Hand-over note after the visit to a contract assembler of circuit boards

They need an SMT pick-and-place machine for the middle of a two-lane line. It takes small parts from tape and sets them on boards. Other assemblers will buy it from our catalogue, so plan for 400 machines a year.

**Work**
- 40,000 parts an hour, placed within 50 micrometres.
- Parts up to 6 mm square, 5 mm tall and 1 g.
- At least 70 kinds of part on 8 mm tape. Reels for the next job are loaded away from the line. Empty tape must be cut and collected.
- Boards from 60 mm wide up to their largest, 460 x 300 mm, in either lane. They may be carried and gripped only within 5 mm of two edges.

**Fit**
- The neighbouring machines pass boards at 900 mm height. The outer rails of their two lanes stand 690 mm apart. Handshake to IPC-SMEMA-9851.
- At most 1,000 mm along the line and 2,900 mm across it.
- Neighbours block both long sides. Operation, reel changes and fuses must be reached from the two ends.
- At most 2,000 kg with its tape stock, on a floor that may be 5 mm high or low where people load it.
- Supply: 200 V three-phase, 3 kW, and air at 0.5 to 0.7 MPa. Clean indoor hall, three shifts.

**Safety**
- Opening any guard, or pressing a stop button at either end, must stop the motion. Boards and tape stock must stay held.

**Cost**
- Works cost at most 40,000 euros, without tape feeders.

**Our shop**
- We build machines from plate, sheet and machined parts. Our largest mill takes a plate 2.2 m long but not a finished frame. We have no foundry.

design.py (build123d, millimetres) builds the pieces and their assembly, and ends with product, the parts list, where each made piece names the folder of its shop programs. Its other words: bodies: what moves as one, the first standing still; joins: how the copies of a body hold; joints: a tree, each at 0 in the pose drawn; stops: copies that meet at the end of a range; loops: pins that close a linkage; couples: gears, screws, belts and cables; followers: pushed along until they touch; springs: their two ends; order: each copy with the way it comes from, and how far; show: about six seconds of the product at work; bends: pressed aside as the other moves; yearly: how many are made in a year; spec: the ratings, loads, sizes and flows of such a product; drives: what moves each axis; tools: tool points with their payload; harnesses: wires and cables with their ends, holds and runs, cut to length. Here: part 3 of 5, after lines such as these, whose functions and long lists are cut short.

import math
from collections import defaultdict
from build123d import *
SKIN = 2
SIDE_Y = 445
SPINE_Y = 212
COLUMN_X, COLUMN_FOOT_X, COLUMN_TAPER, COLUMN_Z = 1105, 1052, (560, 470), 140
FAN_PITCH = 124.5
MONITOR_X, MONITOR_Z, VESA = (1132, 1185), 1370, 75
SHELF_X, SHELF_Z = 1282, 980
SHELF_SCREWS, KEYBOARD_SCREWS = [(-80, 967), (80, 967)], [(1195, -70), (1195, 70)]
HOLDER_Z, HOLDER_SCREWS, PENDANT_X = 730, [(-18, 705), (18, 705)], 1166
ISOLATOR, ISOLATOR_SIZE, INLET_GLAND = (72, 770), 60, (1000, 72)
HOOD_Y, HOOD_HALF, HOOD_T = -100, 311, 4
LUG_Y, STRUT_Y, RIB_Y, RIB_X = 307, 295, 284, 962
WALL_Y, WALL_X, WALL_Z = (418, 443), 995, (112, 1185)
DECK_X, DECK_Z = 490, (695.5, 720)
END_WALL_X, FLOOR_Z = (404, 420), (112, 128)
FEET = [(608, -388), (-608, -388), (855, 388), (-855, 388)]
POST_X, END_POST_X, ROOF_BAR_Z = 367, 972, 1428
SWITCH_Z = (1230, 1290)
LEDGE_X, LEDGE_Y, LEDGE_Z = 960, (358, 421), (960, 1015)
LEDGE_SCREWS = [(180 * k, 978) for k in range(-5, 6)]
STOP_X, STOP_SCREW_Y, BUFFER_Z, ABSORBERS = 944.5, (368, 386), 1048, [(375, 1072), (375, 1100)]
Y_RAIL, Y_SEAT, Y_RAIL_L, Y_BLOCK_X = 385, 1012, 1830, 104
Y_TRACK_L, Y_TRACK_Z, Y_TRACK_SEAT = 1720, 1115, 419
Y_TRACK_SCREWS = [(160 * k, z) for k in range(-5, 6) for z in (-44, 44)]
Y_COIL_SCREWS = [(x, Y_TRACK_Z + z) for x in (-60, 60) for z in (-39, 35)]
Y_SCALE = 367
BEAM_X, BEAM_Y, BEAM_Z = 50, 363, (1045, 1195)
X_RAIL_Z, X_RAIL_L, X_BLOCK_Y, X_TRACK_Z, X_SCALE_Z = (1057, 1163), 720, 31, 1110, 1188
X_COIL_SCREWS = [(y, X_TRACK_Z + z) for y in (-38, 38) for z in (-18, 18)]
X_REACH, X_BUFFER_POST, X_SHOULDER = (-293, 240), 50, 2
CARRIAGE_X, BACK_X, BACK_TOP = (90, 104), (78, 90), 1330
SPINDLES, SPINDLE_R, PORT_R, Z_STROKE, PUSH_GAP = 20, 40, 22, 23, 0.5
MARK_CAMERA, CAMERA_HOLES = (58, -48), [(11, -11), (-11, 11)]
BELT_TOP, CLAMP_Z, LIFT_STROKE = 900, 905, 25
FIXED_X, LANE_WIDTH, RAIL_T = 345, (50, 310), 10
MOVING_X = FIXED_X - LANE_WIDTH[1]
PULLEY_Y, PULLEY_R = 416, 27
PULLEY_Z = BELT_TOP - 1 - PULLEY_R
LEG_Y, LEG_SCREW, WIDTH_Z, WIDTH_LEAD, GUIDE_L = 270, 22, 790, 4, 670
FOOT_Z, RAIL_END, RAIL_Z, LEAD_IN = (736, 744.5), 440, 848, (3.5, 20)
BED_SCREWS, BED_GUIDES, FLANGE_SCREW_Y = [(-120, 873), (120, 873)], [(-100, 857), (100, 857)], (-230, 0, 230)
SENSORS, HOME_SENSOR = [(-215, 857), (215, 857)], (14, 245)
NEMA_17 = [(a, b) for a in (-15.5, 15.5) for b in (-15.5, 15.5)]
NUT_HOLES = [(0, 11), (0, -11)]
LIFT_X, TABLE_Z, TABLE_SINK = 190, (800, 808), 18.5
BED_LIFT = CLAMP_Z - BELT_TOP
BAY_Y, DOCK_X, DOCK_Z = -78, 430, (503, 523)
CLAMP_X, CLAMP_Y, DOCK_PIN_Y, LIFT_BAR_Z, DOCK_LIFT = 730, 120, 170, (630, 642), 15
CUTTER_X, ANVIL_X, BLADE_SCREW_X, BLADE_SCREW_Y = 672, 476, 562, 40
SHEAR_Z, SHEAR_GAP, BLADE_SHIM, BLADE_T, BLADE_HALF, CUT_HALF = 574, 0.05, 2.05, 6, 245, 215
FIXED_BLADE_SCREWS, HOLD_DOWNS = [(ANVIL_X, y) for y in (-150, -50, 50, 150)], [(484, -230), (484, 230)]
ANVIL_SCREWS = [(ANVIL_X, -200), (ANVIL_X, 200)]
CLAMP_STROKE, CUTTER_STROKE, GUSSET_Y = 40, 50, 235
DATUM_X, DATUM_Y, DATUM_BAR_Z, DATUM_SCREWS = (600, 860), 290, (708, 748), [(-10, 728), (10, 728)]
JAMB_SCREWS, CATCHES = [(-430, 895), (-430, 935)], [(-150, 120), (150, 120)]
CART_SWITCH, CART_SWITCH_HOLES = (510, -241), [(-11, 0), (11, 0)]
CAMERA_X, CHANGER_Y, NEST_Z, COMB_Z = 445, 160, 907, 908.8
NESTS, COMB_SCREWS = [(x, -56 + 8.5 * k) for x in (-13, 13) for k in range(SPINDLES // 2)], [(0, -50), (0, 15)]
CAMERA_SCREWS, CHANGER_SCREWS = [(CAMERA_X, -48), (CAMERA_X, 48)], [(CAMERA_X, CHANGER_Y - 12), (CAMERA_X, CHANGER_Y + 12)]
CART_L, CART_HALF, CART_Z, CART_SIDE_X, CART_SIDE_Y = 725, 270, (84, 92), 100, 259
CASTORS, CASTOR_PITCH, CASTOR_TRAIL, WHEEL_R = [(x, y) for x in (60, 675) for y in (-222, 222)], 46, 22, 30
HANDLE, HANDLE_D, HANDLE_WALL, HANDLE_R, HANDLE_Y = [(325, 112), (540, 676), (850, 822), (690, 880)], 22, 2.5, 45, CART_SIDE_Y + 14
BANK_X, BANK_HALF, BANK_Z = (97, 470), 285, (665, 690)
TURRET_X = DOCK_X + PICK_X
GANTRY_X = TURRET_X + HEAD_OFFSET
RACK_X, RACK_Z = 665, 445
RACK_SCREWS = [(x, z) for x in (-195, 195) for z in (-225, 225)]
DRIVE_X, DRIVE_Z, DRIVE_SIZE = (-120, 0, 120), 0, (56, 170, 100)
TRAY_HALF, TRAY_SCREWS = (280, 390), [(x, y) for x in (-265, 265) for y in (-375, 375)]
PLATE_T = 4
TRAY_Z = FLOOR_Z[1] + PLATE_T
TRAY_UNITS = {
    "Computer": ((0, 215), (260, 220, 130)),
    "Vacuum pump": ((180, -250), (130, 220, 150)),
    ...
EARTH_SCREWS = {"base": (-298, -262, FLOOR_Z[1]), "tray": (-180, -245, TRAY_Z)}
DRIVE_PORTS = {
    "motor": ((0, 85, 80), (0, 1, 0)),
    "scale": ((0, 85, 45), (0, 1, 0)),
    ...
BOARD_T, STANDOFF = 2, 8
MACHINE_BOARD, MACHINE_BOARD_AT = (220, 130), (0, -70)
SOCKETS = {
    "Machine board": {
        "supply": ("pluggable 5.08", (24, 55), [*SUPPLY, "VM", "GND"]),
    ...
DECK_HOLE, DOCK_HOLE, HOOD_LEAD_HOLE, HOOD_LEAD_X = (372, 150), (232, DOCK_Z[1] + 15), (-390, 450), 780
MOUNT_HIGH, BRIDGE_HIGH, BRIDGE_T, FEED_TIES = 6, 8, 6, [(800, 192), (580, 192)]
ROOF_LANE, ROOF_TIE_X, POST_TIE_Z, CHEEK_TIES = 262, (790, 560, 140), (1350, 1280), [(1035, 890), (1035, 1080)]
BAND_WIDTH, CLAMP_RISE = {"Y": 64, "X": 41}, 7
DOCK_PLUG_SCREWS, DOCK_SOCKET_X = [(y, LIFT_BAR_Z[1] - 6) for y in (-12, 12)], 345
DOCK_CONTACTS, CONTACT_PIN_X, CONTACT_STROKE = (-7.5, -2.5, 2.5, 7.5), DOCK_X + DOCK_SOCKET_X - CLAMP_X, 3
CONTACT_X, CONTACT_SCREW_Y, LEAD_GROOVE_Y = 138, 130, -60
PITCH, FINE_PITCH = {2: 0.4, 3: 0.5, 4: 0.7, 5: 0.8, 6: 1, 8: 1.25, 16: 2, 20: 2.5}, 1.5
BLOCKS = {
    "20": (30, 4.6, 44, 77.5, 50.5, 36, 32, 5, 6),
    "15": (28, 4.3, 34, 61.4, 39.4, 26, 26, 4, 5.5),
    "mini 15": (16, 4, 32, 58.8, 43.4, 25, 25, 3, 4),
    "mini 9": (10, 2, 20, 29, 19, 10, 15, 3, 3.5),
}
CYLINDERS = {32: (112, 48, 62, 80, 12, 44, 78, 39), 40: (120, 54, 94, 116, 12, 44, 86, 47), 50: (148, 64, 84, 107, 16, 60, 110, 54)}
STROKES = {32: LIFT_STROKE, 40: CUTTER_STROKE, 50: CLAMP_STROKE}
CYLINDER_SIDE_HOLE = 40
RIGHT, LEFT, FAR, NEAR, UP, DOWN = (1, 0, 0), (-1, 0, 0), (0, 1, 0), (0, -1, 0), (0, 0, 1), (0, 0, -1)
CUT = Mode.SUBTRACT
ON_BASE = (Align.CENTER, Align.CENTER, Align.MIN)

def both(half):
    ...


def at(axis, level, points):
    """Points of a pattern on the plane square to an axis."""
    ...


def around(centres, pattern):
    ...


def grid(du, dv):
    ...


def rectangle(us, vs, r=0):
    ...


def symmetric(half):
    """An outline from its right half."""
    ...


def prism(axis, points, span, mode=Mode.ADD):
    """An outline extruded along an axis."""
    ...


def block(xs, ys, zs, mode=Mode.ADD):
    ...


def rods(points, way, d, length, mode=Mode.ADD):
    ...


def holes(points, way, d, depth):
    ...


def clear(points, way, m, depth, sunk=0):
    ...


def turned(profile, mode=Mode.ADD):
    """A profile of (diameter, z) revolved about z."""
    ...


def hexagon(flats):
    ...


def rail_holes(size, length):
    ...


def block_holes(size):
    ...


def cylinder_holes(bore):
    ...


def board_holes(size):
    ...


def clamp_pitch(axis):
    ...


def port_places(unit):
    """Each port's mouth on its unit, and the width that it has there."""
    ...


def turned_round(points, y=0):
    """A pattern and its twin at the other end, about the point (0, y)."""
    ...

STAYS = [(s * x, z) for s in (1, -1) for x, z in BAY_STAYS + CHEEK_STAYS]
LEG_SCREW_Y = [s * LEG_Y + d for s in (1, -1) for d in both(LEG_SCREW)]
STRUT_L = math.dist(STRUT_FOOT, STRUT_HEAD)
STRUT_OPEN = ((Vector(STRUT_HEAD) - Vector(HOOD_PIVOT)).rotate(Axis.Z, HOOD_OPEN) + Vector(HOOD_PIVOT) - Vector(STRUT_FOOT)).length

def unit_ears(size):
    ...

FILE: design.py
def make_castor_plate():
    with BuildPart() as part:
        prism("z", rectangle(both(30), both(30), 5), (-3, 0))
        turned([(0, -3), (40, -3), (40, -7.95), (14, -7.95), (14, -12.05), (22, -12.05), (22, -15), (0, -15)])
        clear(at("z", 0, grid(CASTOR_PITCH, CASTOR_PITCH)), DOWN, 6, 3)
    return part.part


def make_castor_fork():
    axle = WHEEL_R - CART_Z[0]
    with BuildPart() as part:
        prism("y", [(-20, -8), (22, -8), (CASTOR_TRAIL + 12, axle - 10, 8), (CASTOR_TRAIL - 8, axle - 10, 8), (-20, -16)], both(17))
        block((-30, 50), both(14), (axle - 12, -12), CUT)
        holes([(0, 0, -8)], DOWN, 14.1, 4)
        rods([(CASTOR_TRAIL, -19, axle)], FAR, 8, 38)
    return part.part


def make_castor_wheel():
    with BuildPart() as part:
        turned([(8.1, -13.9), (20, -13.9), (20, -12), (2 * WHEEL_R, -12, 4), (2 * WHEEL_R, 12, 4), (20, 12), (20, 13.9), (8.1, 13.9)])
    return part.part


def make_handle_grip():
    with BuildPart() as part:
        turned([(HANDLE_D - 0.6, -52), (27, -52), (27, 4, 4), (0, 4), (0, 0), (HANDLE_D - 0.6, 0)])
    return part.part


def make_tube_plug():
    bore = HANDLE_D - 2 * HANDLE_WALL
    with BuildPart() as part:
        turned([(12, -12), (bore - 1, -12), (bore + 0.5, -10), (bore + 0.5, 0), (HANDLE_D, 0), (HANDLE_D, 3, 2), (0, 3), (0, 0), (12, 0)])
    return part.part


def make_strut_tube():
    with BuildPart() as part:
        rods([(0, -7.8, 0)], FAR, 13, 15.6)
        rods([(5, 0, 0)], RIGHT, 7, 12)
        rods([(16, 0, 0)], RIGHT, 15, 194)
        holes([(0, -8, 0)], FAR, 6.1, 16)
        holes([(80, 0, 0)], RIGHT, 12.1, 20 + STRUT_OPEN - STRUT_L)
        holes([(80, 0, 0)], RIGHT, 6.1, 130)
    return part.part


def make_strut_rod():
    with BuildPart() as part:
        rods([(STRUT_L, -7.8, 0)], FAR, 13, 15.6)
        rods([(90, 0, 0)], RIGHT, 6, STRUT_L - 95)
        rods([(90, 0, 0)], RIGHT, 12, 10)
        holes([(STRUT_L, -8, 0)], FAR, 6.1, 16)
    return part.part


def make_hood_switch():
    with BuildPart() as part:
        prism("y", rectangle(both(13), (SWITCH_Z[0] - 10, SWITCH_Z[1] + 10), 4), (WALL_Y[0] - 27, WALL_Y[0]))
        clear([(0, WALL_Y[0] - 27, z) for z in SWITCH_Z], FAR, 4, 27, sunk=15)
    return part.part


def make_cart_switch():
    with BuildPart() as part:
        prism("z", rectangle(both(18), both(13), 2), (0, 26))
        clear(at("z", 26, CART_SWITCH_HOLES), DOWN, 4, 26, sunk=13)
    return part.part


def make_fan():
    with BuildPart() as part:
        prism("z", rectangle(both(70), both(70), 7), (-25, 0))
        holes([(0, 0, 0)], DOWN, 135, 25)
        rods([(0, 0, -25)], UP, 46, 23)
        block(both(68), both(3), (-25, -23))
        for k in range(7):
            with Locations(Rot(0, 0, k * 360 / 7) * Pos(42, 0, -12) * Rot(30, 0, 0)):
                Box(46, 26, 1.5)
        clear(at("z", 0, grid(FAN_PITCH, FAN_PITCH)), DOWN, 4, 25)
    return part.part


def lamp_base(d, high):
    with BuildPart() as part:
        turned([(0, -12), (16, -12), (16, 0), (d, 0, 0.12 * d), (d, high), (0, high)])
    return part.part


def make_monitor():
    back, front = MONITOR_X
    with BuildPart() as part:
        prism("x", rectangle(both(140), (MONITOR_Z - 113, MONITOR_Z + 113), 8), MONITOR_X)
        fillet(part.edges().group_by(Axis.X)[-1], 4)
        block((front - 2, front), both(124.5), (MONITOR_Z - 93.5, MONITOR_Z + 93.5), CUT)
        holes(at("x", back, around([(0, MONITOR_Z)], grid(VESA, VESA))), RIGHT, 4, 10)
    return part.part


def make_keyboard():
    with BuildPart() as part:
        prism("z", rectangle((COLUMN_X + 8, SHELF_X + 2), both(115), 6), (SHELF_Z, SHELF_Z + 18))
        with Locations((1212, 0, SHELF_Z + 18)):
            with GridLocations(19, 17, 6, 12):
                Box(17, 15, 2, align=ON_BASE)
        holes(at("z", SHELF_Z, KEYBOARD_SCREWS), UP, 4, 10)
    return part.part


def make_pendant_head():
    with BuildPart() as part:
        prism("y", [(1110, HOLDER_Z), (1222, HOLDER_Z, 5), (1234, HOLDER_Z + 92, 16), (1110, HOLDER_Z + 92, 4)], both(28))
    return part.part


def make_pendant_grip():
    with BuildPart() as part:
        prism("y", [(PENDANT_X - 33, HOLDER_Z), (PENDANT_X - 33, 478, 30), (PENDANT_X + 33, 478, 30), (PENDANT_X + 33, HOLDER_Z)], both(18))
        fillet([e for e in part.edges() if abs(e.center().Y) > 17 and e.center().Z < HOLDER_Z - 1], 9)
    return part.part


def push_button(head, high):
    with BuildPart() as part:
        turned([(0, -40), (20, -40), (20, -14), (22, -14), (22, 0), (29, 0), (29, 0.3 * high), (22, 0.3 * high), (22, 0.6 * high), (head, 0.6 * high), (head, high, 0.25 * high), (0, high)])
    return part.part


def make_isolator_body():
    """Behind the panel, whose back is z = 0; the handle's neck screws into it."""
    with BuildPart() as part:
        prism("z", rectangle(both(ISOLATOR_SIZE / 2), both(ISOLATOR_SIZE / 2), 4), (0, ISOLATOR_SIZE))
        holes([(0, 0, 0)], UP, 22, 14)
    return part.part


def make_isolator_handle():
    with BuildPart() as part:
        rods([(0, 0, 0)], DOWN, 22, 14)
        turned([(0, 0), (48, 0), (48, 4), (36, 4), (36, 9), (0, 9)])
        prism("z", rectangle(both(22), both(5), 3), (9, 22))
        holes([(14, -5, 15.5)], FAR, 7, 10)  # for a padlock
    return part.part


def make_panel_socket():
    with BuildPart() as part:
        turned([(0, -24), (20, -24), (20, -14), (22, -14), (22, 0), (28, 0), (28, 3), (23, 3), (23, 8), (18, 8), (18, -4), (0, -4)])
    return part.part


def case(size, fins):
    """A case with two mounting ears."""
    width, length, high = size
    prism("z", rectangle(both(width / 2), both(length / 2), 3), (0, high))
    prism("z", rectangle(both(12), both(length / 2 + 15), 4), (0, 3))
    if fins:
        with Locations(*[(x, 0, 12 + 8 * k) for x in both(width / 2) for k in range(fins)]):
            Box(8, length - 20, 4, mode=CUT)
    clear(at("z", 0, unit_ears(size)), UP, 4, 3)


def port_bosses(unit):
    for (x, y, z), width in port_places(unit).values():
        block((x - width / 2, x + width / 2), (y - 7.5, y + 7.5), (z - 4, z))


def cabinet_unit(unit, fins=0):
    with BuildPart() as part:
        case(TRAY_UNITS[unit][1], fins)
        port_bosses(unit)
    return part.part


def make_servo_drive():
    with BuildPart() as part:
        case(DRIVE_SIZE, 5)
        with Locations(*[Plane(place, x_dir=RIGHT, z_dir=way).location for place, way in DRIVE_PORTS.values()]):
            Box(32, 16, 4, align=ON_BASE)
    return part.part


def make_tie_mount():
    with BuildPart() as part:
        prism("y", symmetric([(10, 0), (10, 1.5), (6, 1.5), (4.5, 4)]), both(10))
        block(both(2.6), both(10), (1.2, 2.8), CUT)
    return part.part


def make_tie_saddle():
    with BuildPart() as part:
        prism("y", symmetric([(6, 0), (6, MOUNT_HIGH, 1.5)]), both(8))
        block(both(2.6), both(8), (MOUNT_HIGH - 2.8, MOUNT_HIGH - 1.2), CUT)
        clear([(0, 0, MOUNT_HIGH)], DOWN, 4, MOUNT_HIGH, sunk=MOUNT_HIGH - 2)
    return part.part


def make_gland():
    with BuildPart() as part:
        turned([(0, -12), (20, -12), (20, 22, 4), (0, 22)])
        prism("z", hexagon(24), (0, 14))
        holes([(0, 0, -12)], UP, 10, 34)
    return part.part


def make_grommet():
    with BuildPart() as part:
        turned([(16, -4), (22, -4), (24.5, -SKIN), (22, -SKIN), (22, 0), (27, 0), (27, 2), (16, 2)])
    return part.part


def band_clamp(axis):
    with BuildPart() as part:
        Box(BAND_WIDTH[axis] + 14, 20, 2 * CLAMP_RISE, align=ON_BASE)
        block(both(BAND_WIDTH[axis] / 2), both(10), (CLAMP_RISE - 3.2, CLAMP_RISE + 3.2), CUT)
        clear([(x, 0, 0) for x in both(clamp_pitch(axis) / 2)], UP, 3, 2 * CLAMP_RISE)
    return part.part


def make_dock_plug():
    top = LIFT_BAR_Z[1]
    with BuildPart() as part:
        prism("y", [(30, top - 35), (55, top - 35), (55, top - 17), (33, top - 17), (33, top - 1), (30, top - 1)], both(20))
        clear(at("x", 30, DOCK_PLUG_SCREWS), RIGHT, 4, 3)
        block((CONTACT_PIN_X - 3.1, CONTACT_PIN_X + 3.1), both(11.1), (top - 24 - CONTACT_STROKE, top - 22), CUT)
        holes([(CONTACT_PIN_X, y, top - 17) for y in DOCK_CONTACTS], DOWN, 3, 5)
    return part.part


def make_dock_contacts():
    """Four sprung pins on an insulating carrier; the cart's pads press them in by 2 of their 3."""
    seat = LIFT_BAR_Z[1] - 22
    with BuildPart() as part:
        block((CONTACT_PIN_X - 3, CONTACT_PIN_X + 3), both(11), (seat - 2, seat))
        rods([(CONTACT_PIN_X, y, seat) for y in DOCK_CONTACTS], UP, 2.95, 9)
    return part.part


def make_dock_socket():
    with BuildPart() as part:
        prism("z", rectangle(both(8), both(20), 2), (BANK_Z[0] - 15, BANK_Z[0]))
        clear([(0, y, BANK_Z[0] - 15) for y in both(15)], UP, 3, 15, sunk=5)
    return part.part


def make_contact_rail():
    top = BANK_Z[1]
    with BuildPart() as part:
        prism("z", rectangle(both(7.8), both(261.5), 5.5), (top - 10, top))
        rods([(0, LEAD_GROOVE_Y, top - 10)], DOWN, 11, 13)
        holes([(0, y, top - 10) for y in both(CONTACT_SCREW_Y)], UP, 3, 7)
    return part.part


def make_vacuum_pump():
    size = width, length, high = TRAY_UNITS["Vacuum pump"][1]
    with BuildPart() as part:
        prism("z", rectangle(both(width / 2), both(length / 2 + 15), 8), (0, 3))
        rods(at("z", 3, grid(60, 160)), UP, 22, 22)
        rods([(0, -length / 2, 70)], FAR, 100, length)
        for y in both(80):
            prism("z", rectangle(both(45), (y - 28, y + 28), 10), (22, high))
        port_bosses("Vacuum pump")
        clear(at("z", 0, unit_ears(size)), UP, 4, 3)
    return part.part


# ---- Parts list

WHITE, DARK, GREY, BLACK = "#e4e1e0 paint", "#38393a paint", "#b3b0b3 paint", "#1e1e20 plastic"
BLACK_ANODISED = "black anodised aluminium"
S235, DC01, GALVANISED, STAINLESS = "mild steel S235", "steel DC01", "galvanised steel DX51D", "stainless steel 304"
AL, AL_SHEET, GEAR_STEEL = "aluminium 6061-T6", "aluminium 5052-H32", "alloy steel 42CrMo4"
PIECES = {}


def made(material, finish, *names, **more):
    for name in names:
        PIECES[name] = {"folder": name.lower().replace(" ", "_"), "material": material, "finish": finish, **more}


def bought(name, sold_as, finish, grams, material="steel", threads=(), **more):
    PIECES[name] = {"bought": sold_as, "finish": finish, "grams": grams, "material": material, **({"threads": threads} if threads else {}), **more}


def thread(points, way, m, depth, male=False, pitch=None):
    return [{"male": male, "d": m, "pitch": pitch or PITCH[m], "from": list(p), "to": list(Vector(p) + Vector(way) * depth)} for p in points]


def stud(m, length):
    return thread([(0, 0, 0)], DOWN, m, length, male=True)


def bought_rail(name, size, length, rail_grams, block_grams):
    sold_as, (high, *_, m, deep) = f"profile rail and carriage {size}, {length} long", BLOCKS[size]
    bought(f"{name} rail", sold_as, "ground steel", rail_grams, "bearing steel")
    bought(f"{name} block", sold_as, "ground steel", block_grams, "bearing steel", thread(at("z", high, block_holes(size)), DOWN, m, deep))

def bought_cylinder(name, bore, body_grams, slide_grams):
    top, plate, depth = CYLINDERS[bore][3:6]
    sold_as = f"guided air cylinder {bore} x {STROKES[bore]}, spring return, with two reed switches"
    edge = thread([(depth / 2, y, top - 6) for y in both(BLADE_SCREW_Y)], LEFT, 6, 13)
    bought(f"{name} cylinder", sold_as, BLACK_ANODISED, body_grams, "aluminium", thread(at("z", 0, cylinder_holes(bore)), UP, 8, 16))
    bought(f"{name} piston", sold_as, "steel", slide_grams, "steel", thread(at("z", top, cylinder_holes(bore)), DOWN, 8, plate) + edge)


def bought_bearing(name, sold_as, grams):
    for side in ("inner", "outer"):
        bought(f"{name} {side}", sold_as, "ground steel", grams / 2, "bearing steel")


made(S235, DARK, "Near wall", "Far wall", "Floor plate", "End wall", "Deck", "Dock shelf", "Rail ledge", "Foot block")
made(S235, DARK, "Roof post", "End post", "Roof bar", "Hood lug", "Cover stay", "Lacing bar")
made(S235, DARK, "Shelf gusset", "Near datum bar", "Far datum bar", "Tie bridge", "Bay jamb")
made(S235, "#4c4c4e paint", "Cart base", "Cart side", "Saddle", "Nose bar", "Cart lug")
made(DC01, "#4c4c4e paint", "Waste slide", "Cart bulkhead", "Bin trough", "Bin end", "Reel box end", "Reel divider")
made(DC01, "#c4c4c4 paint", "Reel box")
made(S235, "zinc steel", "End stop", "Lift table", "Lift bar", "Anvil", "Datum pad")
made(DC01, WHITE, "Near panel", "Far panel", "Panel rim", "Column cheek", "Column cover", "Inlet plate", "Roof", "Cheek cover")
made(DC01, DARK, "Near plinth cover", "Far plinth cover", "Bay cover", "Monitor bracket", "Pendant holder", "Fan plate", "Chute side", "Chute vane")
made(DC01, DARK, "Service cover", "Cutter guard")
made(S235, "#77777a paint", "Fan duct")
made(S235, WHITE, "Roof cleat", "Roof doubler")
made(DC01, "#77777a paint", "Keyboard shelf")
made(DC01, "#cfcdc6 paint", "Tape chute")
made(AL_SHEET, GREY, "Cart guard", "Cart guide")
made(AL, WHITE, "Cart cheek")
made("acetal (POM)", "#2a262e plastic", "Cheek pad", "Near guide", "Far guide")
made("PC", "#4a484d plastic", "Hood")
made(AL, "aluminium", "Tower pole", "Lamp post", "Tower flange", "Shoe", "Carriage", "Head deck", "Motor housing", "Z bracket", "Pusher")
made(AL, "aluminium", "Rail foot", "Belt bed", "Drive pulley", "Nozzle changer", "Feeder base", "Feeder stop", "Tray riser", "Bumper strut")
made(AL, BLACK_ANODISED, "Beam", "Head back", "Fixed rail", "Moving rail", "Hood rib")
made(AL_SHEET, BLACK_ANODISED, "Head cover", "Right cable arm", "Left cable arm")
made("aluminium 7075-T6", "aluminium", "Turret", "Valve housing")
made(GEAR_STEEL, "blackened steel", "Turret shaft", "Rotor hub", "Ring gear", "Scissor ring", "Angle pinion", "Scissor pinion", "Dock bush")
made("stainless steel 303", "stainless steel", "Pinion collar", "Nozzle holder", "Drive shaft")
made("stainless steel 420", "ground steel", "Spindle", "Spindle pinion")
made(STAINLESS, "ground steel", "Bearing spacer")
made("spring steel", "steel", "Spindle spring", "Scissor spring")
made(STAINLESS, "stainless steel", "Clamp flange", "Bed lifter", "Stripper comb", "Cart handle")
made("tool steel O1", "ground steel", "Fixed blade", "Moving blade")
made(GALVANISED, "zinc steel", "Drive rack", "Control tray", "Cable tray")
made("FR4", "#1d6b38 plastic", *SOCKETS)

bought_rail("Y", "20", Y_RAIL_L, 4050, 300)
bought_rail("X", "15", X_RAIL_L, 1015, 180)
bought_rail("Z", "mini 9", 60, 23, 16)
bought_rail("Width", "mini 15", GUIDE_L, 710, 60)
bought_cylinder("Lift", 32, 1050, 750)
bought_cylinder("Cutter", 40, 1500, 900)
bought_cylinder("Clamp", 50, 2000, 1500)
bought_bearing("Shaft bearing", "sealed angular contact ball bearing 7902, 15 x 28 x 7", 16)
bought_bearing("Ring bearing", "thin section bearing 100 x 116 x 8, four-point, 9.4 kN", 116)
bought_bearing("Pulley bearing", "sealed ball bearing 6802, 15 x 24 x 5", 7)

Y_MOTOR = "iron-core linear motor 300 N, 840 N peak, 3 A, with temperature sensor"
X_MOTOR = "iron-core linear motor 150 N, 450 N peak, 2.3 A, with temperature sensor"
SERVO = "servo motor 24 V 50 W, 0.16 N m, flange 40, with absolute RS-485 encoder"
TORQUE_MOTOR = "frameless torque motor 50 x 32, 24 V 4 A, 0.8 N m, 2.4 N m peak"
TURRET_ENCODER = "absolute kit encoder, bore 20, 20 bit, 5 V, RS-485"
VOICE_COIL = "voice coil motor 25 x 48, stroke 25, 6 N, 18 N peak, with RS-485 encoder"
STEPPER = "hybrid stepper motor 24 V 1.2 A, flange 42, 0.42 N m, with plug socket"
SCREW_STEPPER = "ball screw stepper motor 17 x 40, screw 8 x 4, 345 long"
STRUT = "gas spring with eyes 6/15, stroke 105, length 360, 90 N"
CASTOR = "swivel castor, top plate 60 x 60, 60 x 24 polyurethane, 70 kg"
TOWER_LAMP = "LED signal tower 56 mm, red, yellow, green, 24 V 3 W"
MONITOR = "touch monitor 12 inch, USB-C, 12 W"
PENDANT = "teaching pendant with barcode reader, USB"
DOCK_PLUG = "spring contact block, four pins, stroke 3, 24 V 5 A"
MAIN_SWITCH = "main switch, three poles and earth terminal, 200 V 25 A, lockable handle"
AIR_COCK = "air shut-off and dump valve for hose 10, lockable handle"
PANEL_THREAD = thread([(0, 0, 0)], DOWN, 22, 14, True, 1)

bought("Y magnet track", Y_MOTOR, "nickel", 9500)
bought("Y coil", Y_MOTOR, BLACK, 2100, threads=thread(at("y", BEAM_Y + 20, Y_COIL_SCREWS), FAR, 5, 12))
bought("X magnet track", X_MOTOR, "nickel", 1900)
bought("X coil", X_MOTOR, BLACK, 900, threads=thread(at("x", CARRIAGE_X[1], X_COIL_SCREWS), RIGHT, 4, 7))
bought("Y scale", "self-adhesive optical scale on a spar, 20 um pitch, 1700 long", "gold", 240)
bought("X scale", "self-adhesive optical tape scale, 20 um pitch, 660 long", "gold", 12)
bought("Read head", "optical encoder read head 5 V, 0.5 um, with home and limit sensors", "#27508c plastic", 30, "aluminium")
bought("End absorber", "shock absorber M20 x 1.5, stroke 15, 60 J", "blackened steel", 150, threads=thread([(0, 0, 0)], DOWN, 20, 25, True, FINE_PITCH))
bought("Gantry damper", "shock absorber M14 x 1.5, stroke 12, 30 J", "blackened steel", 60, threads=thread([(0, 0, 0)], DOWN, 14, 30, True, FINE_PITCH))
bought("Buffer post", "hexagon standoff M4 x 50, 12 across flats", "aluminium", 17, "aluminium", stud(4, 6) + thread([(0, 0, X_BUFFER_POST)], DOWN, 4, 8))
bought("X buffer", "urethane buffer 12 x 5, stud M4", "#d9a520 plastic", 3, "rubber", stud(4, 6))
bought("Turret stator", TORQUE_MOTOR, "copper", 190)
bought("Turret rotor", TORQUE_MOTOR, "nickel", 55)
bought("Turret encoder", TURRET_ENCODER, BLACK, 35, "PBT")
bought("Encoder disc", TURRET_ENCODER, "steel", 15)
bought("Spindle bush", "self-lubricating bronze bush 5 x 8 x 12", "bronze", 3, "bronze")
bought("Scissor screw", "shoulder screw 4 x 5, thread M3 x 3", "blackened steel", 1.2, threads=stud(3, 3))
bought("Torsion spring", "torsion spring 1 x 8.4, straight axial legs, fitted at 40 N mm", "steel", 1, "spring steel")
bought("Servo", SERVO, BLACK, 270, "aluminium")
bought("Servo rotor", SERVO, "steel", 70)
bought("Voice coil magnet", VOICE_COIL, "nickel", 110, threads=thread([(x, 0, 0) for x in both(7)], DOWN, 3, 5.5))
bought("Voice coil", VOICE_COIL, "copper", 25, "copper", stud(4, 6))
bought("Belt motor", STEPPER, BLACK, 220, threads=thread(at("z", 0, NEMA_17), DOWN, 3, 5))
bought("Belt motor rotor", STEPPER, "steel", 60)
bought("Width motor", SCREW_STEPPER, BLACK, 220, threads=thread(at("z", 0, NEMA_17), DOWN, 3, 5))
bought("Ball screw", SCREW_STEPPER, "steel", 190)
bought("Ball nut", SCREW_STEPPER, "steel", 35)
bought("Mark camera", "board mark camera with lens and coaxial light, GigE, PoE 3 W, with link port", BLACK, 140, "aluminium", thread(at("z", 0, CAMERA_HOLES), UP, 3, 6))
bought("Part camera", "upward part camera with lens and ring light, GigE, PoE 10 W", BLACK, 900, "aluminium")
bought("Head valve", "vacuum manifold with two vacuum and two throttled blow-off valves 24 V 1 W and vacuum sensor", "#8a8d90 plastic", 110, "aluminium")
bought("Nozzle", "vacuum nozzle with ceramic tip, bore 0.3, collar and spring clip of 2 N", "blackened steel", 0.5)
bought("Wide nozzle", "vacuum nozzle, bore 2.2, collar and spring clip of 2 N", "blackened steel", 0.6)  # holds 0.07 N beside empty nozzles, 0.26 N on a full head
bought("Idler stud", "belt idler 54 x 4 on stud M6", "steel", 9, threads=stud(6, 9))
bought("Idler wheel", "belt idler 54 x 4 on stud M6", "aluminium", 27, "aluminium")
bought("Belt", "endless elastic antistatic flat belt 3 x 1 x 1780, fitted with 3% stretch", "#1f7a4d rubber", 9, "rubber")
bought("Board sensor", "diffuse photoelectric sensor 24 V, PNP", BLACK, 10, "ABS")
bought("Home sensor", "inductive proximity switch 24 V, PNP, range 4", BLACK, 10, "ABS")
bought("Support pin", "board support pin with pot magnet", "steel", 55)
bought("Work board", "customer's circuit board 460 x 310", "#1d6b38 plastic", 420, "FR4", prop=True)
bought("Tape feeder", "electric tape feeder 8 mm with sprung latch clip, 24 V", "#8f8c8e plastic", 1100, "aluminium")
bought("Castor plate", CASTOR, "zinc steel", 120)
bought("Castor fork", CASTOR, "zinc steel", 130)
bought("Castor wheel", CASTOR, "#77797b plastic", 70, "PA6")
bought("Handle grip", "push-on handle grip 22 x 55", "black rubber", 14, "rubber")
bought("Tube plug", "ribbed plug for tube 22 x 2.5", "black rubber", 3, "rubber")
bought("Strut tube", STRUT, "black paint", 90)
bought("Strut rod", STRUT, "chrome", 47)
bought("Strut screw", "shoulder screw 6 x 16, thread M5 x 6", "blackened steel", 7, threads=stud(5, 6))
bought("Pivot screw", "shoulder screw 8 x 22, thread M6 x 8", "blackened steel", 15, threads=stud(6, 8))
bought("Guide screw", "shoulder screw 10 x 45, thread M8 x 11", "blackened steel", 41, threads=stud(8, 11))
bought("Bed screw", "shoulder screw 6 x 8, thread M5 x 6", "blackened steel", 5, threads=stud(5, 6))
bought("Hold-down screw", "precision shoulder screw 8 x 8, thread M6 x 14", "blackened steel", 10, threads=stud(6, 14))
bought("Bed sleeve", "nylon spacer sleeve 6.2 x 10 x 5", "white plastic", 0.3, "PA6")
bought("Blade washer", "bronze thrust washer 8 x 16 x 1", "bronze", 1.3, "bronze")
bought("Blade spring", "curved spring washer DIN 137 A8, 1.7 high when free", "steel", 0.5, "spring steel", flexible=True)
bought("Dock pin", "hardened and ground locating pin 12 x 16 with taper nose, shank 10 m6 x 12", "ground steel", 19)
bought("Pot magnet", "pot magnet 20 x 10, stud M6, 60 N", "nickel", 25, threads=stud(6, 10))
bought("Blade shim", "laminated shim washer 6.2 x 12, peels in steps of 0.05", "steel", 1.3)
bought("Valve shim", "ground shim washer 15 x 19 x 0.5, in steps of 0.005", "ground steel", 0.4)
bought("Pivot sleeve", "nylon spacer sleeve 8.2 x 14 x 15.8", "white plastic", 2, "PA6")
bought("Hood switch", "inductive safety switch 24 V, two channels, range 15", "#d9b310 plastic", 80, "PBT")
bought("Cart switch", "inductive safety switch 24 V, two channels, senses at its end face, range 4", "#d9b310 plastic", 50, "PBT")
bought("Levelling foot", "levelling foot M20 x 110, base 115, 2000 kg", "blackened steel", 1500, threads=thread([(0, 0, 54)], UP, 20, 111, male=True))
bought("Hollow screw", "hollow cable screw M16 x 25, bore 11", "nickel", 42, "brass", stud(16, 25))
bought("Standoff", "hexagon standoff M3 x 8, male and female", "brass", 2, "brass", stud(3, 6) + thread([(0, 0, STANDOFF)], DOWN, 3, 6))
bought("Shaft washer", "heavy washer DIN 7349 M6", "zinc steel", 4.5)
bought("Fan", "axial fan 140 x 140 x 25, 24 V 4 W", BLACK, 180, "PBT")
bought("Tower base", TOWER_LAMP, "#d8d6d8 plastic", 120, "ABS", stud(16, 12))
bought("Tower green", TOWER_LAMP, "#2fa062 plastic", 45, "PC")
bought("Tower yellow", TOWER_LAMP, "#cfa22e plastic", 45, "PC")
bought("Tower red", TOWER_LAMP, "#9c1230 plastic", 45, "PC")
bought("Tower cap", TOWER_LAMP, "#d8d6d8 plastic", 40, "ABS")
bought("Station lamp", "LED pilot lamp 26 mm, green, 24 V 0.5 W", "#3f8c68 plastic", 25, "PC", stud(16, 12))
bought("Monitor", MONITOR, "#dedadd plastic", 1700, "ABS", thread(at("x", MONITOR_X[0], around([(0, MONITOR_Z)], grid(VESA, VESA))), RIGHT, 4, 10))
bought("Screen", MONITOR, "#15171c plastic", 200, "glass")
bought("Keyboard", "compact industrial keyboard, USB", "#343436 plastic", 550, "ABS", thread(at("z", SHELF_Z, KEYBOARD_SCREWS), UP, 4, 10))
bought("Pendant head", PENDANT, "#5c5c60 plastic", 260, "ABS")
bought("Pendant grip", PENDANT, "#d2d2ce plastic", 240, "ABS")
bought("Stop button", "one-piece emergency stop switch 24 V, two NC channels, M12 socket", "#b01820 plastic", 60, "PA6", PANEL_THREAD)
bought("Start button", "flush push button 22 mm, 1 NO, 24 V", "#2fa062 plastic", 35, "PA6", PANEL_THREAD)
bought("Main switch", MAIN_SWITCH, "#55585c plastic", 150, "PA6", thread([(0, 0, 0)], UP, 22, 14, pitch=1))
bought("Main switch handle", MAIN_SWITCH, "#b01820 plastic", 30, "PA6", PANEL_THREAD)
bought("Air cock", AIR_COCK, "aluminium", 190, "aluminium", thread([(0, 0, 0)], UP, 22, 14, pitch=1))
bought("Air cock handle", AIR_COCK, "#b01820 plastic", 30, "PA6", PANEL_THREAD)
bought("Line socket", "round panel socket for the IPC-SMEMA-9851 handshake, 24 V", BLACK, 15, "PA6", PANEL_THREAD)
bought("Network socket", "RJ45 panel feed-through 22 mm", BLACK, 15, "PA6", PANEL_THREAD)
bought("Button nut", "panel nut M22 x 1", BLACK, 3, "PA6", thread([(0, 0, 0)], UP, 22, 6, pitch=1))
bought("Servo drive", "linear servo drive 200 V three-phase, 4 A, 12 A peak, EtherCAT, 24 V logic, safe stop and STO, dynamic brake", "#2c2f33 plastic", 1200, "aluminium")
bought("Computer", "industrial computer 24 V 90 W with motion master, line handshake and PoE vision ports", "#4d5258 paint", 6500, "aluminium")
bought("Vacuum pump", "rocking piston vacuum pump 200 V 250 W, 100 l/min, on rubber mounts", "#7e858c paint", 7000, "aluminium")
bought("Air regulator", "air filter regulator 0.5 to 0.6 MPa with pressure switch", "#c8c8c4 plastic", 450, "aluminium")
bought("Valve island", "CAN valve island 24 V, four latching 3/2 valves behind a check valve, two plain ones, twelve inputs", "#3a6ea5 plastic", 1400, "aluminium")
bought("Power supply", "enclosed power supply 200 V to 24 V 600 W with fused outputs", "aluminium", 1500, "aluminium")
bought("Motor supply", "enclosed power supply 200 V to 24 V 1000 W with outputs fused at 15, 15 and 5 A", "aluminium", 1700, "aluminium")
bought("Pump starter", "motor starter 200 V with overload trip 1.6 to 2.5 A, coil 24 V", "#55585c plastic", 350, "PA6")
bought("Main breaker", "main circuit breaker, three poles, 16 A, with earth terminals", "#d8d8d4 plastic", 380, "PA6")
bought("Line contactor", "contactor, three poles, 18 A, mirror contact, coil 24 V", "#55585c plastic", 400, "PA6")
bought("Contactor", "contactor, three poles, 18 A, mirror contact, coil 24 V, with distribution terminals", "#55585c plastic", 480, "PA6")
bought("Safety relay", "safety relay 24 V, six two-channel inputs, feedback loop, instant and delayed outputs, manual reset", "#d9b310 plastic", 600, "PA6")
bought("Tie mount", "self-adhesive cable tie mount 20 x 20", BLACK, 1, "PA6")
bought("Tie saddle", "screw-on cable tie saddle 12 x 16 for M4", BLACK, 1, "PA6")
bought("Gland", "cable gland M20 x 1.5 for 10 mm", "nickel", 35, "brass", thread([(0, 0, 0)], DOWN, 20, 12, True, FINE_PITCH))
bought("Gland nut", "gland lock nut M20 x 1.5", "nickel", 6, "brass", thread([(0, 0, 0)], UP, 20, 4, pitch=FINE_PITCH))
bought("Grommet", "rubber grommet, bore 16, for a hole of 22", "black rubber", 2, "rubber")
bought("Y band clamp", "split flat cable clamp 64 x 6", BLACK, 15, "PA6")
bought("X band clamp", "split flat cable clamp 41 x 6", BLACK, 10, "PA6")
bought("Dock plug", DOCK_PLUG, BLACK, 25, "PBT")
bought("Dock contacts", DOCK_PLUG, "gold", 2, "brass")
bought("Dock socket", "contact pad block, four poles, 24 V 5 A", BLACK, 15, "PBT")
bought("Contact rail", "feeder contact rail, 40 x 4 poles", BLACK, 130, "PBT", thread([(0, y, BANK_Z[1] - 10) for y in both(CONTACT_SCREW_Y)], UP, 3, 7))
PIECES["Foot nut"] = {"bought": "ISO4032 M20"}
PIECES["Lock nut"] = {"bought": "ISO10511 M4"}
PIECES["Hold-down nut"] = {"bought": "ISO7040 M6"}
PIECES["Dowel"] = {"bought": "ISO2338 5x20"}
PIECES["Push pin"] = {"bought": "ISO2338 4x20"}


# ---- Assembly: each copy's place, body and step

PLACES, BODIES, BRIDGES = defaultdict(list), defaultdict(list, frame=[]), {}
ORDER, JOINS, JOINTS, STOPS, LOOPS, COUPLES, FOLLOWERS, BENDS, SPRINGS, DRIVES, TOOLS = ([] for _ in range(11))
# Screws on gantries, heads, conveyors, cutters and hoods go in with medium threadlocker.
SCREW_KINDS = {"Screw": "ISO4762", "Button screw": "ISO7380", "Black screw": "ISO7380", "Sunk screw": "ISO10642", "Set screw": "ISO4026"}
ENDS, CABLE_ARMS = {"A": 1, "B": -1}, {"A": "Right cable arm", "B": "Left cable arm"}
NOZZLES, ISOLATORS = ("Wide nozzle", "Nozzle"), {"A": "Main switch", "B": "Air cock"}
HALF_TURN = Rot(0, 0, 180)
REACH = 2000
FROM_UNDER_DECK = [(0, 0, -100), (-100, 0, 0), (0, -REACH, 0)]


def facing(point, way, x=None):
    """The place that puts a piece's origin at a point, with its z along a way."""
    return Plane(point, x_dir=x, z_dir=way).location


def end_frame(end, y=0):
    return Pos(0, y) * Rot(0, 0, 0 if ENDS[end] > 0 else 180)


class Bench:
    """Places copies in the frame of one unit, on one body, and notes the steps that bring them there."""

    def __init__(self, frame=Location(), body="frame", steps=ORDER, name=None):
        self.frame, self.body, self.steps, self.name = frame, body, steps, name

    def on(self, body=None, place=Location()):
        return Bench(self.frame * place, body or self.body, self.steps, self.name)

    def aside(self, name, body=None):
        return Bench(self.frame, body or self.body, [], name)

    def point(self, point):
        return [round(v, 4) for v in (self.frame * Pos(*point)).position]

    def way(self, way):
        return [round(v, 6) for v in (self.frame * Pos(*way)).position - self.frame.position]

    def copy(self, piece, place=Location()):
        PLACES[piece].append(self.frame * place)
        BODIES[self.body].append(f"{piece}-{len(PLACES[piece])}")
        return BODIES[self.body][-1]

    def step(self, names, way=UP, moves=None, travel=REACH, **more):
        how = more or ({"path": [self.way(m) for m in moves]} if moves else {"from": self.way(way), "travel": travel})
        self.steps.append({"put": list(names), **how})

    def put(self, piece, place=Location(), way=UP, join=None, to=(), **more):
        name = self.copy(piece, place)
        self.step([name], way, **more)
        JOINS.extend([name, other, join] for other in ([to] if isinstance(to, str) else to))
        return name

    def bring(self, group, way=UP, moves=None):
        self.steps.append({"group": group.name, "steps": group.steps})
        self.step([f"@{group.name}"], way, moves)

    def screws(self, size, points, way, kind="Screw", out=()):
        """Screws whose heads bear at the points, driven along the way; out: the moves that lead on into the open."""
        piece, back, travel = f"{kind} {size}", -Vector(way), int(size.split("x")[1]) + 17
        PIECES[piece] = {"bought": f"{SCREW_KINDS[kind]} {size}", "finish": "zinc steel" if kind == "Button screw" else "blackened steel"}
        self.step([self.copy(piece, facing(p, back)) for p in points], back, out and [back * travel, *out], travel)

    def bearing(self, piece, place, inner_body, way):
        rings = [self.on(inner_body).copy(f"{piece} inner", place), self.copy(f"{piece} outer", place)]
        self.step(rings, way)
        return rings

    def bridge(self, name, on, point, normal, along):
        """A tie bridge, welded to a copy, for a bundle that runs along it."""
        place = facing(point, normal, along)
        BRIDGES[name] = self.put("Tie bridge", place, normal, "weld", on, travel=20), self.on(place=place)

    def joint(self, name, kind, point, axis, **more):
        """A joint on this bench's body; the body that it moves has the joint's name."""
        JOINTS.append({"name": name, "type": kind, "on": self.body, "moves": name, "at": self.point(point), "axis": self.way(axis), **more})
        return self.on(name)

    def board(self, piece, size):
        """A circuit board on standoffs, which stand on z = 0."""
        self.step([self.copy("Standoff", Pos(*p)) for p in board_holes(size)], travel=20)
        self.put(piece, Pos(0, 0, STANDOFF), travel=30)
        self.screws("M3x6", at("z", STANDOFF + BOARD_T, board_holes(size)), DOWN)


def drive(joint, fixed, moving, rated, peak, speed):
    DRIVES.append({"joint": joint, "by": [fixed, moving], "rated": rated, "peak": peak, "speed": speed, "brake": False})


def weld_base():
    """The weldment is stress relieved before it is drilled and coated."""
    base = Bench()
    floor = base.put("Floor plate")
    for x in (250, 0, -250):
        base.bridge(f"floor {x}", floor, (x, 403, FLOOR_Z[1]), UP, RIGHT)
    for x in (-320, -365):
        for y in (200, -30):
            base.bridge(f"floor {x} {y}", floor, (x, y, FLOOR_Z[1]), UP, FAR)
    ends = [base.put("End wall", Pos(s * sum(END_WALL_X) / 2, 0), UP, "weld", floor) for s in ENDS.values()]
    for (end, s), end_wall in zip(ENDS.items(), ends):
        inside, middle, inward = s * END_WALL_X[0], s * sum(END_WALL_X) / 2, (-s, 0, 0)
        base.bridge(f"riser {end}", end_wall, (inside, s * DECK_HOLE[1], 620), inward, UP)
        base.bridge(f"wall {end}", end_wall, (inside, 110, 460), inward, FAR)
        base.bridge(f"climb {end}1", end_wall, (middle, 380, 600), NEAR, RIGHT)
        base.bridge(f"sill {end}", end_wall, (middle, 290, 230), UP, RIGHT)
        base.bridge(f"inlet sill {end}", end_wall, (middle, 345, 230), UP, RIGHT)
    deck = base.put("Deck", join="weld", to=ends)
    for end, end_wall in zip(ENDS, ends):
        dock = base.on(place=end_frame(end, BAY_Y))
        shelf = dock.put("Dock shelf", way=RIGHT, join="weld", to=end_wall)
        for y in both(GUSSET_Y):
            dock.put("Shelf gusset", Pos(0, y), RIGHT, "weld", [end_wall, shelf])
    base.put("Lacing bar", way=NEAR, join="weld", to=ends)
    posts = defaultdict(list)
    for name, sign, side in (("Far", 1, base), ("Near", -1, base.on(place=HALF_TURN))):
        upright = side.put(f"{name} wall", way=FAR, join="weld", to=[floor, deck, *ends])
        for x, z in STAYS if sign > 0 else []:
            base.put("Cover stay", facing((x, SPINE_Y + SKIN, z), FAR), NEAR, "weld", upright)
        for x, y in FEET:
            if y * sign > 0:
                base.put("Foot block", Pos(x, y, WALL_Z[0]), RIGHT if x > 0 else LEFT, "weld", upright)
        for end, s in ENDS.items():
            for n, x in enumerate(DATUM_X, 2):
                bar = side.put(f"{name} datum bar", Pos(s * sign * x, sign * BAY_Y), (s * sign, 0, 0), "weld", upright)
                if sign > 0:
                    base.bridge(f"climb {end}{n}", bar, (s * x, 385, DATUM_BAR_Z[0]), DOWN, RIGHT)
            posts[s].append(side.put("Roof post", Pos(s * sign * POST_X, 0), UP, "weld", upright))
            side.put("End post", Pos(s * sign * END_POST_X, 0), UP, "weld", upright)
    for end, s in ENDS.items():
        bar = base.put("Roof bar", Pos(s * POST_X, 0), UP, "weld", posts[s])
        base.bridge(f"roof {end} {POST_X}", bar, (s * POST_X, ROOF_LANE, ROOF_BAR_Z), DOWN, RIGHT)
        for z in POST_TIE_Z:
            base.bridge(f"post {end} {z}", posts[s][0], (s * (POST_X - 22.5), sum(WALL_Y) / 2, z), (-s, 0, 0), UP)
        for y in both(LUG_Y):
            base.on(place=end_frame(end, HOOD_Y)).put("Hood lug", Pos(0, y), RIGHT, "weld", bar)
    for k, (x, y) in enumerate(FEET, 1):
        foot = base.aside(f"foot {k}")
        foot.put("Levelling foot", Pos(x, y))
        foot.put("Foot nut", Pos(x, y, WALL_Z[0] - 18))
        base.bring(foot, DOWN)


def fit_electrics():
    base = Bench()
    tray = base.aside("control tray")
    tray.put("Control tray")
    for piece, (place, size) in TRAY_UNITS.items():
        tray.put(piece, Pos(*place, TRAY_Z))
        tray.screws("M4x8", at("z", TRAY_Z + 3, around([place], unit_ears(size))), DOWN, "Button screw")
    tray.on(place=Pos(*MACHINE_BOARD_AT, TRAY_Z)).board("Machine board", MACHINE_BOARD)
    base.bring(tray, moves=[(0, 0, 45), (0, -900, 0)])
    base.screws("M5x10", at("z", TRAY_Z, TRAY_SCREWS), DOWN, "Button screw", out=[(0, 0, 200), (0, -REACH, 0)])
    base.screws("M4x6", [(x, y, z + 1) for x, y, z in EARTH_SCREWS.values()], DOWN, "Button screw", out=[(0, 0, 200), (100, 0, 0), (0, -REACH, 0)])
    for end, s in ENDS.items():
        bay = base.on(place=facing((s * RACK_X, WALL_Y[0], RACK_Z), NEAR, RIGHT))
        rack = bay.aside(f"drive rack {end}")
        rack.put("Drive rack")
        for x in DRIVE_X:
            rack.put("Servo drive", Pos(s * x, DRIVE_Z, PLATE_T))
        rack.screws("M4x8", at("z", PLATE_T + 3, around([(x, DRIVE_Z) for x in DRIVE_X], unit_ears(DRIVE_SIZE))), DOWN, "Button screw")
        bay.bring(rack, moves=[(0, 0, 5), (s * REACH, 0, 0)])
        bay.screws("M5x10", at("z", PLATE_T, RACK_SCREWS), DOWN, "Button screw")


def fit_width_guides():
    base = Bench()
    for y in both(LEG_Y):
        base.put("Width rail", Pos(0, y, DECK_Z[1]))
        base.screws("M3x12", [(x, y, DECK_Z[1] + 5.5) for x in rail_holes("mini 15", GUIDE_L)], DOWN)
        for end, s in ENDS.items():
            base.on(f"width {end}").put("Width block", Pos(s * (MOVING_X - RAIL_T / 2), y, DECK_Z[1]), moves=[(s * 420, 0, 0), (0, 0, REACH)])
    for place in turned_round([HOME_SENSOR]):  # faces a moving rail's steel guide block, with the lane at its widest
        base.put("Home sensor", Pos(*place, DECK_Z[1]))
        base.screws("M3x16", at("z", DECK_Z[1] + 10, [place]), DOWN)


def dress_rail(rail, face, inward, name, table):
    """Lifting belt bed, idler, clamp flange and belt on a conveyor rail."""
    s = inward[0]
    riding = rail.joint(f"{name} bed", "slide", (face + 6.5 * s, *BED_GUIDES[0]), UP, range=[0, BED_LIFT]).aside(f"{name} bed")
    bed = riding.put("Belt bed", Pos(face + 2.5 * s, 0))
    lifter = riding.put("Bed lifter", Pos(face + 6.5 * s, 0), inward)
    riding.screws("M4x8", at("x", face + 8 * s, BED_SCREWS), (-s, 0, 0), "Button screw")
    guides = [facing(p, inward) for p in at("x", face, BED_GUIDES)]
    rail.step([rail.copy("Bed sleeve", place) for place in guides], inward)
    rail.bring(riding, inward)
    rail.step([rail.copy("Bed screw", place) for place in guides], inward)
    FOLLOWERS.append({"joint": riding.body, "between": [lifter, table], "toward": -1})
    place = facing((face, -PULLEY_Y, PULLEY_Z), inward)
    wheel = rail.joint(f"{name} idler", "hinge", place.position, RIGHT).copy("Idler wheel", place)
    rail.step([rail.copy("Idler stud", place), wheel], inward)
    middle = face - s * RAIL_T / 2
    rail.put("Clamp flange", Pos(middle, 0) * Rot(0, 0, 90 + 90 * s))
    rail.screws("M3x8", [(middle, y, CLAMP_Z + SKIN) for y in FLANGE_SCREW_Y], DOWN, "Button screw")
    belt = rail.put("Belt", Pos(face + 2.3 * s, 0, PULLEY_Z), in_place="wound")
    BENDS.append([belt, bed])
    return wheel, belt


def fit_lane(end):
    lane = Bench(end_frame(end))
    # Lift table
    place = Pos(LIFT_X, 0, DECK_Z[1])
    lift = lane.joint(f"lift {end}", "slide", place.position, UP, range=[0, LIFT_STROKE])
    cylinder = [lane.copy("Lift cylinder", place), lift.copy("Lift piston", place)]
    lane.step(cylinder)
    lane.screws("M8x35", at("z", DECK_Z[0], around([(LIFT_X, 0)], cylinder_holes(32))), UP, out=FROM_UNDER_DECK)
    table = lift.put("Lift table", Pos(LIFT_X, 0))
    lift.screws("M8x16", at("z", TABLE_Z[1] - (TABLE_SINK - 2.24 * 8) / 2, around([(LIFT_X, 0)], cylinder_holes(32))), DOWN, "Sunk screw")
    for x in both(110):
        for y in (-190, 0, 190):
            lift.put("Support pin", Pos(LIFT_X + x, y, TABLE_Z[1]), UP, "magnet", table)
    drive(lift.body, *cylinder, 300, 400, 80)

    # Fixed rail with both motors
    fixed = lane.aside(f"lane {end}")
    fixed.put("Fixed rail")
    back, axle = FIXED_X + RAIL_T, (PULLEY_Y, PULLEY_Z)
    belts = fixed.joint(f"belts {end}", "hinge", (back, *axle), RIGHT)
    screw = fixed.joint(f"width screw {end}", "hinge", (back, LEG_Y, WIDTH_Z), RIGHT)
    motors = []
    for case, shaft, body, centre in (("Belt motor", "Belt motor rotor", belts, axle), ("Width motor", "Ball screw", screw, (LEG_Y, WIDTH_Z))):
        place = facing((back, *centre), LEFT, FAR)
        motors.append([fixed.copy(case, place), body.copy(shaft, place)])
        fixed.step(motors[-1], RIGHT)
        fixed.screws("M3x10", at("x", FIXED_X + 4, around([centre], NEMA_17)), RIGHT)
    for y, z in SENSORS:
        fixed.put("Board sensor", facing((FIXED_X, y, z), LEFT, FAR), LEFT)
    fixed.screws("M3x16", at("x", FIXED_X - 10, SENSORS), RIGHT)
    place = facing((FIXED_X, *axle), LEFT, NEAR)
    belts.put("Drive shaft", place, LEFT)
    pulley = belts.put("Drive pulley", place, LEFT)
    belts.on(place=place).screws("M3x6", [(0, 8.5, 10)], NEAR, "Set screw")
    idler, belt = dress_rail(fixed, FIXED_X, LEFT, f"outer {end}", table)
    COUPLES.append({"follows": f"outer {end} idler", "drive": belts.body, "between": [idler, pulley], "belt": belt})
    drive(belts.body, *motors[0], 0.3, 0.42, 1800)

    # Moving rail; its pulley slides on the hexagon shaft
    width = lane.joint(f"width {end}", "slide", (MOVING_X, LEG_Y, FOOT_Z[0]), RIGHT, range=[0, LANE_WIDTH[1] - LANE_WIDTH[0]])
    moving, middle = width.aside(f"moving rail {end}"), MOVING_X - RAIL_T / 2
    rail = moving.put("Moving rail")
    for y in both(LEG_Y):
        moving.put("Rail foot", Pos(middle, y), DOWN)
    moving.screws("M5x12", [(middle, y, FOOT_Z[0] + 5) for y in LEG_SCREW_Y], UP)
    ball_nut = moving.put("Ball nut", facing((MOVING_X, LEG_Y, WIDTH_Z), RIGHT, FAR), RIGHT)
    moving.screws("M3x12", at("x", MOVING_X + 4, around([(LEG_Y, WIDTH_Z)], NUT_HOLES)), LEFT)
    place = facing((MOVING_X, *axle), RIGHT, FAR)
    sliding = moving.joint(f"sliding pulley {end}", "hinge", place.position, RIGHT)
    inner, outer = moving.bearing("Pulley bearing", place * Pos(0, 0, -5), sliding.body, RIGHT)
    JOINS.append([outer, rail, "press"])
    pulley = sliding.put("Drive pulley", place, RIGHT, "press", inner)
    idler, belt = dress_rail(moving, MOVING_X, RIGHT, f"inner {end}", table)
    COUPLES.append({"follows": sliding.body, "drive": belts.body, "ratio": 1, "between": [pulley, f"Drive shaft-{len(PLACES['Drive shaft'])}"]})
    COUPLES.append({"follows": f"inner {end} idler", "drive": sliding.body, "between": [idler, pulley], "belt": belt})
    COUPLES.append({"follows": screw.body, "drive": width.body, "ratio": -360 / WIDTH_LEAD, "between": [motors[1][1], ball_nut], "unit": True})
    drive(width.body, *motors[1], 300, 500, 40)
    fixed.bring(moving, LEFT)
    lane.bring(fixed, moves=[(0, 0, 23), (0, REACH, 0)])
    lane.screws("M5x35", [(FIXED_X + RAIL_T / 2, y, DECK_Z[0]) for y in LEG_SCREW_Y], UP, out=FROM_UNDER_DECK)
    for y in both(LEG_Y):
        for pair, aside in ((block_holes("mini 15")[:2], -20), (block_holes("mini 15")[2:], 40)):
            width.screws("M3x12", at("z", FOOT_Z[1], around([(middle, y)], pair)), DOWN, out=[(aside, 0, 0), (0, 0, REACH)])

    work = Bench().joint(f"board {end}", "slide", lane.point((LIFT_X, 0, BELT_TOP)), FAR, range=[0, 2 * SIDE_Y], loose=True)
    work.put("Work board", lane.frame * Pos(LIFT_X, 0, BELT_TOP), NEAR)


def fit_dock(end):
    dock = Bench(end_frame(end, BAY_Y))
    dock.put("Part camera", Pos(CAMERA_X, 0, DECK_Z[1]))
    dock.screws("M6x16", at("z", DECK_Z[1] + 8, CAMERA_SCREWS), DOWN)
    changer = dock.on(place=Pos(CAMERA_X, CHANGER_Y)).aside(f"changer {end}")
    nests = changer.put("Nozzle changer")
    for k, (x, y) in enumerate(NESTS[:SPINDLES // 2]):  # one row of spares; the other takes what the head puts down
        changer.put(NOZZLES[k % 2], Pos(x, y, NEST_Z - 3), moves=[(0, 0, 0.5), (-40, 0, 0)], join="rests", to=nests)
    changer.put("Stripper comb")
    changer.screws("M3x6", at("z", COMB_Z + 1, COMB_SCREWS), DOWN)
    dock.bring(changer, RIGHT)
    dock.screws("M6x35", at("z", DECK_Z[0], CHANGER_SCREWS), UP)

    dock.put("Cart switch", Pos(*CART_SWITCH, DOCK_Z[1]))
    dock.screws("M4x20", at("z", DOCK_Z[1] + 13, around([CART_SWITCH], CART_SWITCH_HOLES)), DOWN)
    dock.step([dock.copy("Pot magnet", facing(p, RIGHT)) for p in at("x", END_WALL_X[1], CATCHES)], RIGHT)

    # Tape cutter
    anvil = dock.aside(f"anvil {end}")
    anvil.put("Anvil", Pos(ANVIL_X, 0))
    anvil.put("Fixed blade", Pos(0, 0, SHEAR_Z))
    anvil.screws("M6x16", at("z", SHEAR_Z, FIXED_BLADE_SCREWS), DOWN)
    dock.bring(anvil, RIGHT)
    dock.screws("M8x30", at("z", DOCK_Z[0], ANVIL_SCREWS), UP)
    place = facing((CUTTER_X, 0, DOCK_Z[1] + CYLINDERS[40][1] / 2), LEFT, UP)
    knife = dock.joint(f"cutter {end}", "slide", place.position, LEFT, range=[0, CUTTER_STROKE])
    cylinder = [dock.copy("Cutter cylinder", place), knife.copy("Cutter piston", place)]
    dock.step(cylinder)
    dock.screws("M6x55", at("z", DOCK_Z[1] + 46, around([(CUTTER_X - CYLINDER_SIDE_HOLE, 0)], cylinder_holes(40))), DOWN)
    seats, under = [(BLADE_SCREW_X, y) for y in both(BLADE_SCREW_Y)], SHEAR_Z + SHEAR_GAP
    knife.step([knife.copy("Blade shim", Pos(*p)) for p in at("z", under - BLADE_SHIM, seats)])
    knife.put("Moving blade", Pos(0, 0, under), moves=[(0, 0, 10), (REACH, 0, 0)])
    knife.screws("M6x16", at("z", under + BLADE_T, seats), DOWN)
    for piece, z in (("Blade washer", under + BLADE_T), ("Blade spring", under + BLADE_T + 1)):
        dock.step([dock.copy(piece, Pos(*p)) for p in at("z", z, HOLD_DOWNS)], RIGHT)
    dock.step([dock.copy("Hold-down screw", Pos(*p)) for p in at("z", SHEAR_Z, HOLD_DOWNS)], moves=[(0, 0, 40), (REACH, 0, 0)])
    nuts = [dock.copy("Hold-down nut", facing(p, DOWN)) for p in at("z", SHEAR_Z - BLADE_T, HOLD_DOWNS)]
    dock.step(nuts, moves=[(0, 0, -10), (REACH, 0, 0)])
    drive(knife.body, *cylinder, 580, 700, 100)

    # Cart clamp
    clamp = dock.joint(f"clamp {end}", "slide", (CLAMP_X, CLAMP_Y, DOCK_Z[1]), UP, range=[0, CLAMP_STROKE])
    for y in both(CLAMP_Y):
        cylinder = [dock.copy("Clamp cylinder", Pos(CLAMP_X, y, DOCK_Z[1])), clamp.copy("Clamp piston", Pos(CLAMP_X, y, DOCK_Z[1]))]
        dock.step(cylinder)
    pattern = around([(CLAMP_X, y) for y in both(CLAMP_Y)], cylinder_holes(50))
    dock.screws("M8x30", at("z", DOCK_Z[0], pattern), UP)
    bar = clamp.put("Lift bar", Pos(CLAMP_X, 0))
    clamp.screws("M8x16", at("z", LIFT_BAR_Z[1] - 8.5, pattern), DOWN)
    for y in both(DOCK_PIN_Y):
        clamp.put("Dock pin", Pos(CLAMP_X, y, LIFT_BAR_Z[1]), UP, "press", bar)
    pins = clamp.joint(f"contacts {end}", "slide", (CLAMP_X + CONTACT_PIN_X, 0, LIFT_BAR_Z[1] - 20), UP, range=[-CONTACT_STROKE, 0])
    clamp.step([clamp.copy("Dock plug", Pos(CLAMP_X, 0)), pins.copy("Dock contacts", Pos(CLAMP_X, 0))], RIGHT)
    clamp.screws("M4x10", at("x", CLAMP_X + 33, DOCK_PLUG_SCREWS), LEFT, "Button screw")
    drive(clamp.body, *cylinder, 1840, 2230, 20)


def fit_y_guides():
    for sign, side in ((1, Bench()), (-1, Bench(HALF_TURN))):
        ledge = side.put("Rail ledge", moves=[(0, -10, 0), (REACH, 0, 0)])
        side.screws("M8x60", at("y", LEDGE_Y[0] + 18, LEDGE_SCREWS), FAR, out=[(0, -60, 0), (REACH, 0, 0)])
        side.put("Y rail", Pos(0, Y_RAIL, Y_SEAT), RIGHT)
        side.screws("M5x20", [(x, Y_RAIL, Y_SEAT + 9) for x in rail_holes("20", Y_RAIL_L)], DOWN, out=[(0, -300, 0), (REACH, 0, 0)])
        side.put("Y scale", Pos(0, Y_SCALE, Y_SEAT), RIGHT, "glue", ledge)
        side.put("Y magnet track", facing((0, Y_TRACK_SEAT, Y_TRACK_Z), NEAR, RIGHT), moves=[(0, -300, 0), (REACH, 0, 0)])
        side.screws("M5x12", at("y", Y_TRACK_SEAT - 4.5, around([(0, Y_TRACK_Z)], Y_TRACK_SCREWS)), FAR)
        for end, s in ENDS.items():
            for x in both(Y_BLOCK_X):
                side.on(f"Y {end}").put("Y block", Pos(s * sign * (GANTRY_X + x), Y_RAIL, Y_SEAT), (s * sign, 0, 0))


def fit_end_stops():
    for side, near in ((Bench(), False), (Bench(HALF_TURN), True)):
        for s in (-1, 1):
            stop = side.aside(f"end stop {len(PLACES['End stop']) + 1}")
            stop.put("End stop", Pos(s * STOP_X, 0))
            for p in at("x", s * (STOP_X - 12.5), ABSORBERS):
                stop.put("End absorber", facing(p, (-s, 0, 0), FAR), (-s, 0, 0))
            if near:  # the hood's rib shuts against it
                stop.put("X buffer", facing((s * (STOP_X + 12.5), Y_RAIL, BUFFER_Z), (s, 0, 0)), (s, 0, 0))
            side.bring(stop)
            side.screws("M8x70", [(s * STOP_X, y, LEDGE_Z[0]) for y in STOP_SCREW_Y], UP)  # class 12.9, tightened to 25 kN


def head_frame(end):
    return end_frame(end, BAY_Y) * Pos(TURRET_X, 0)
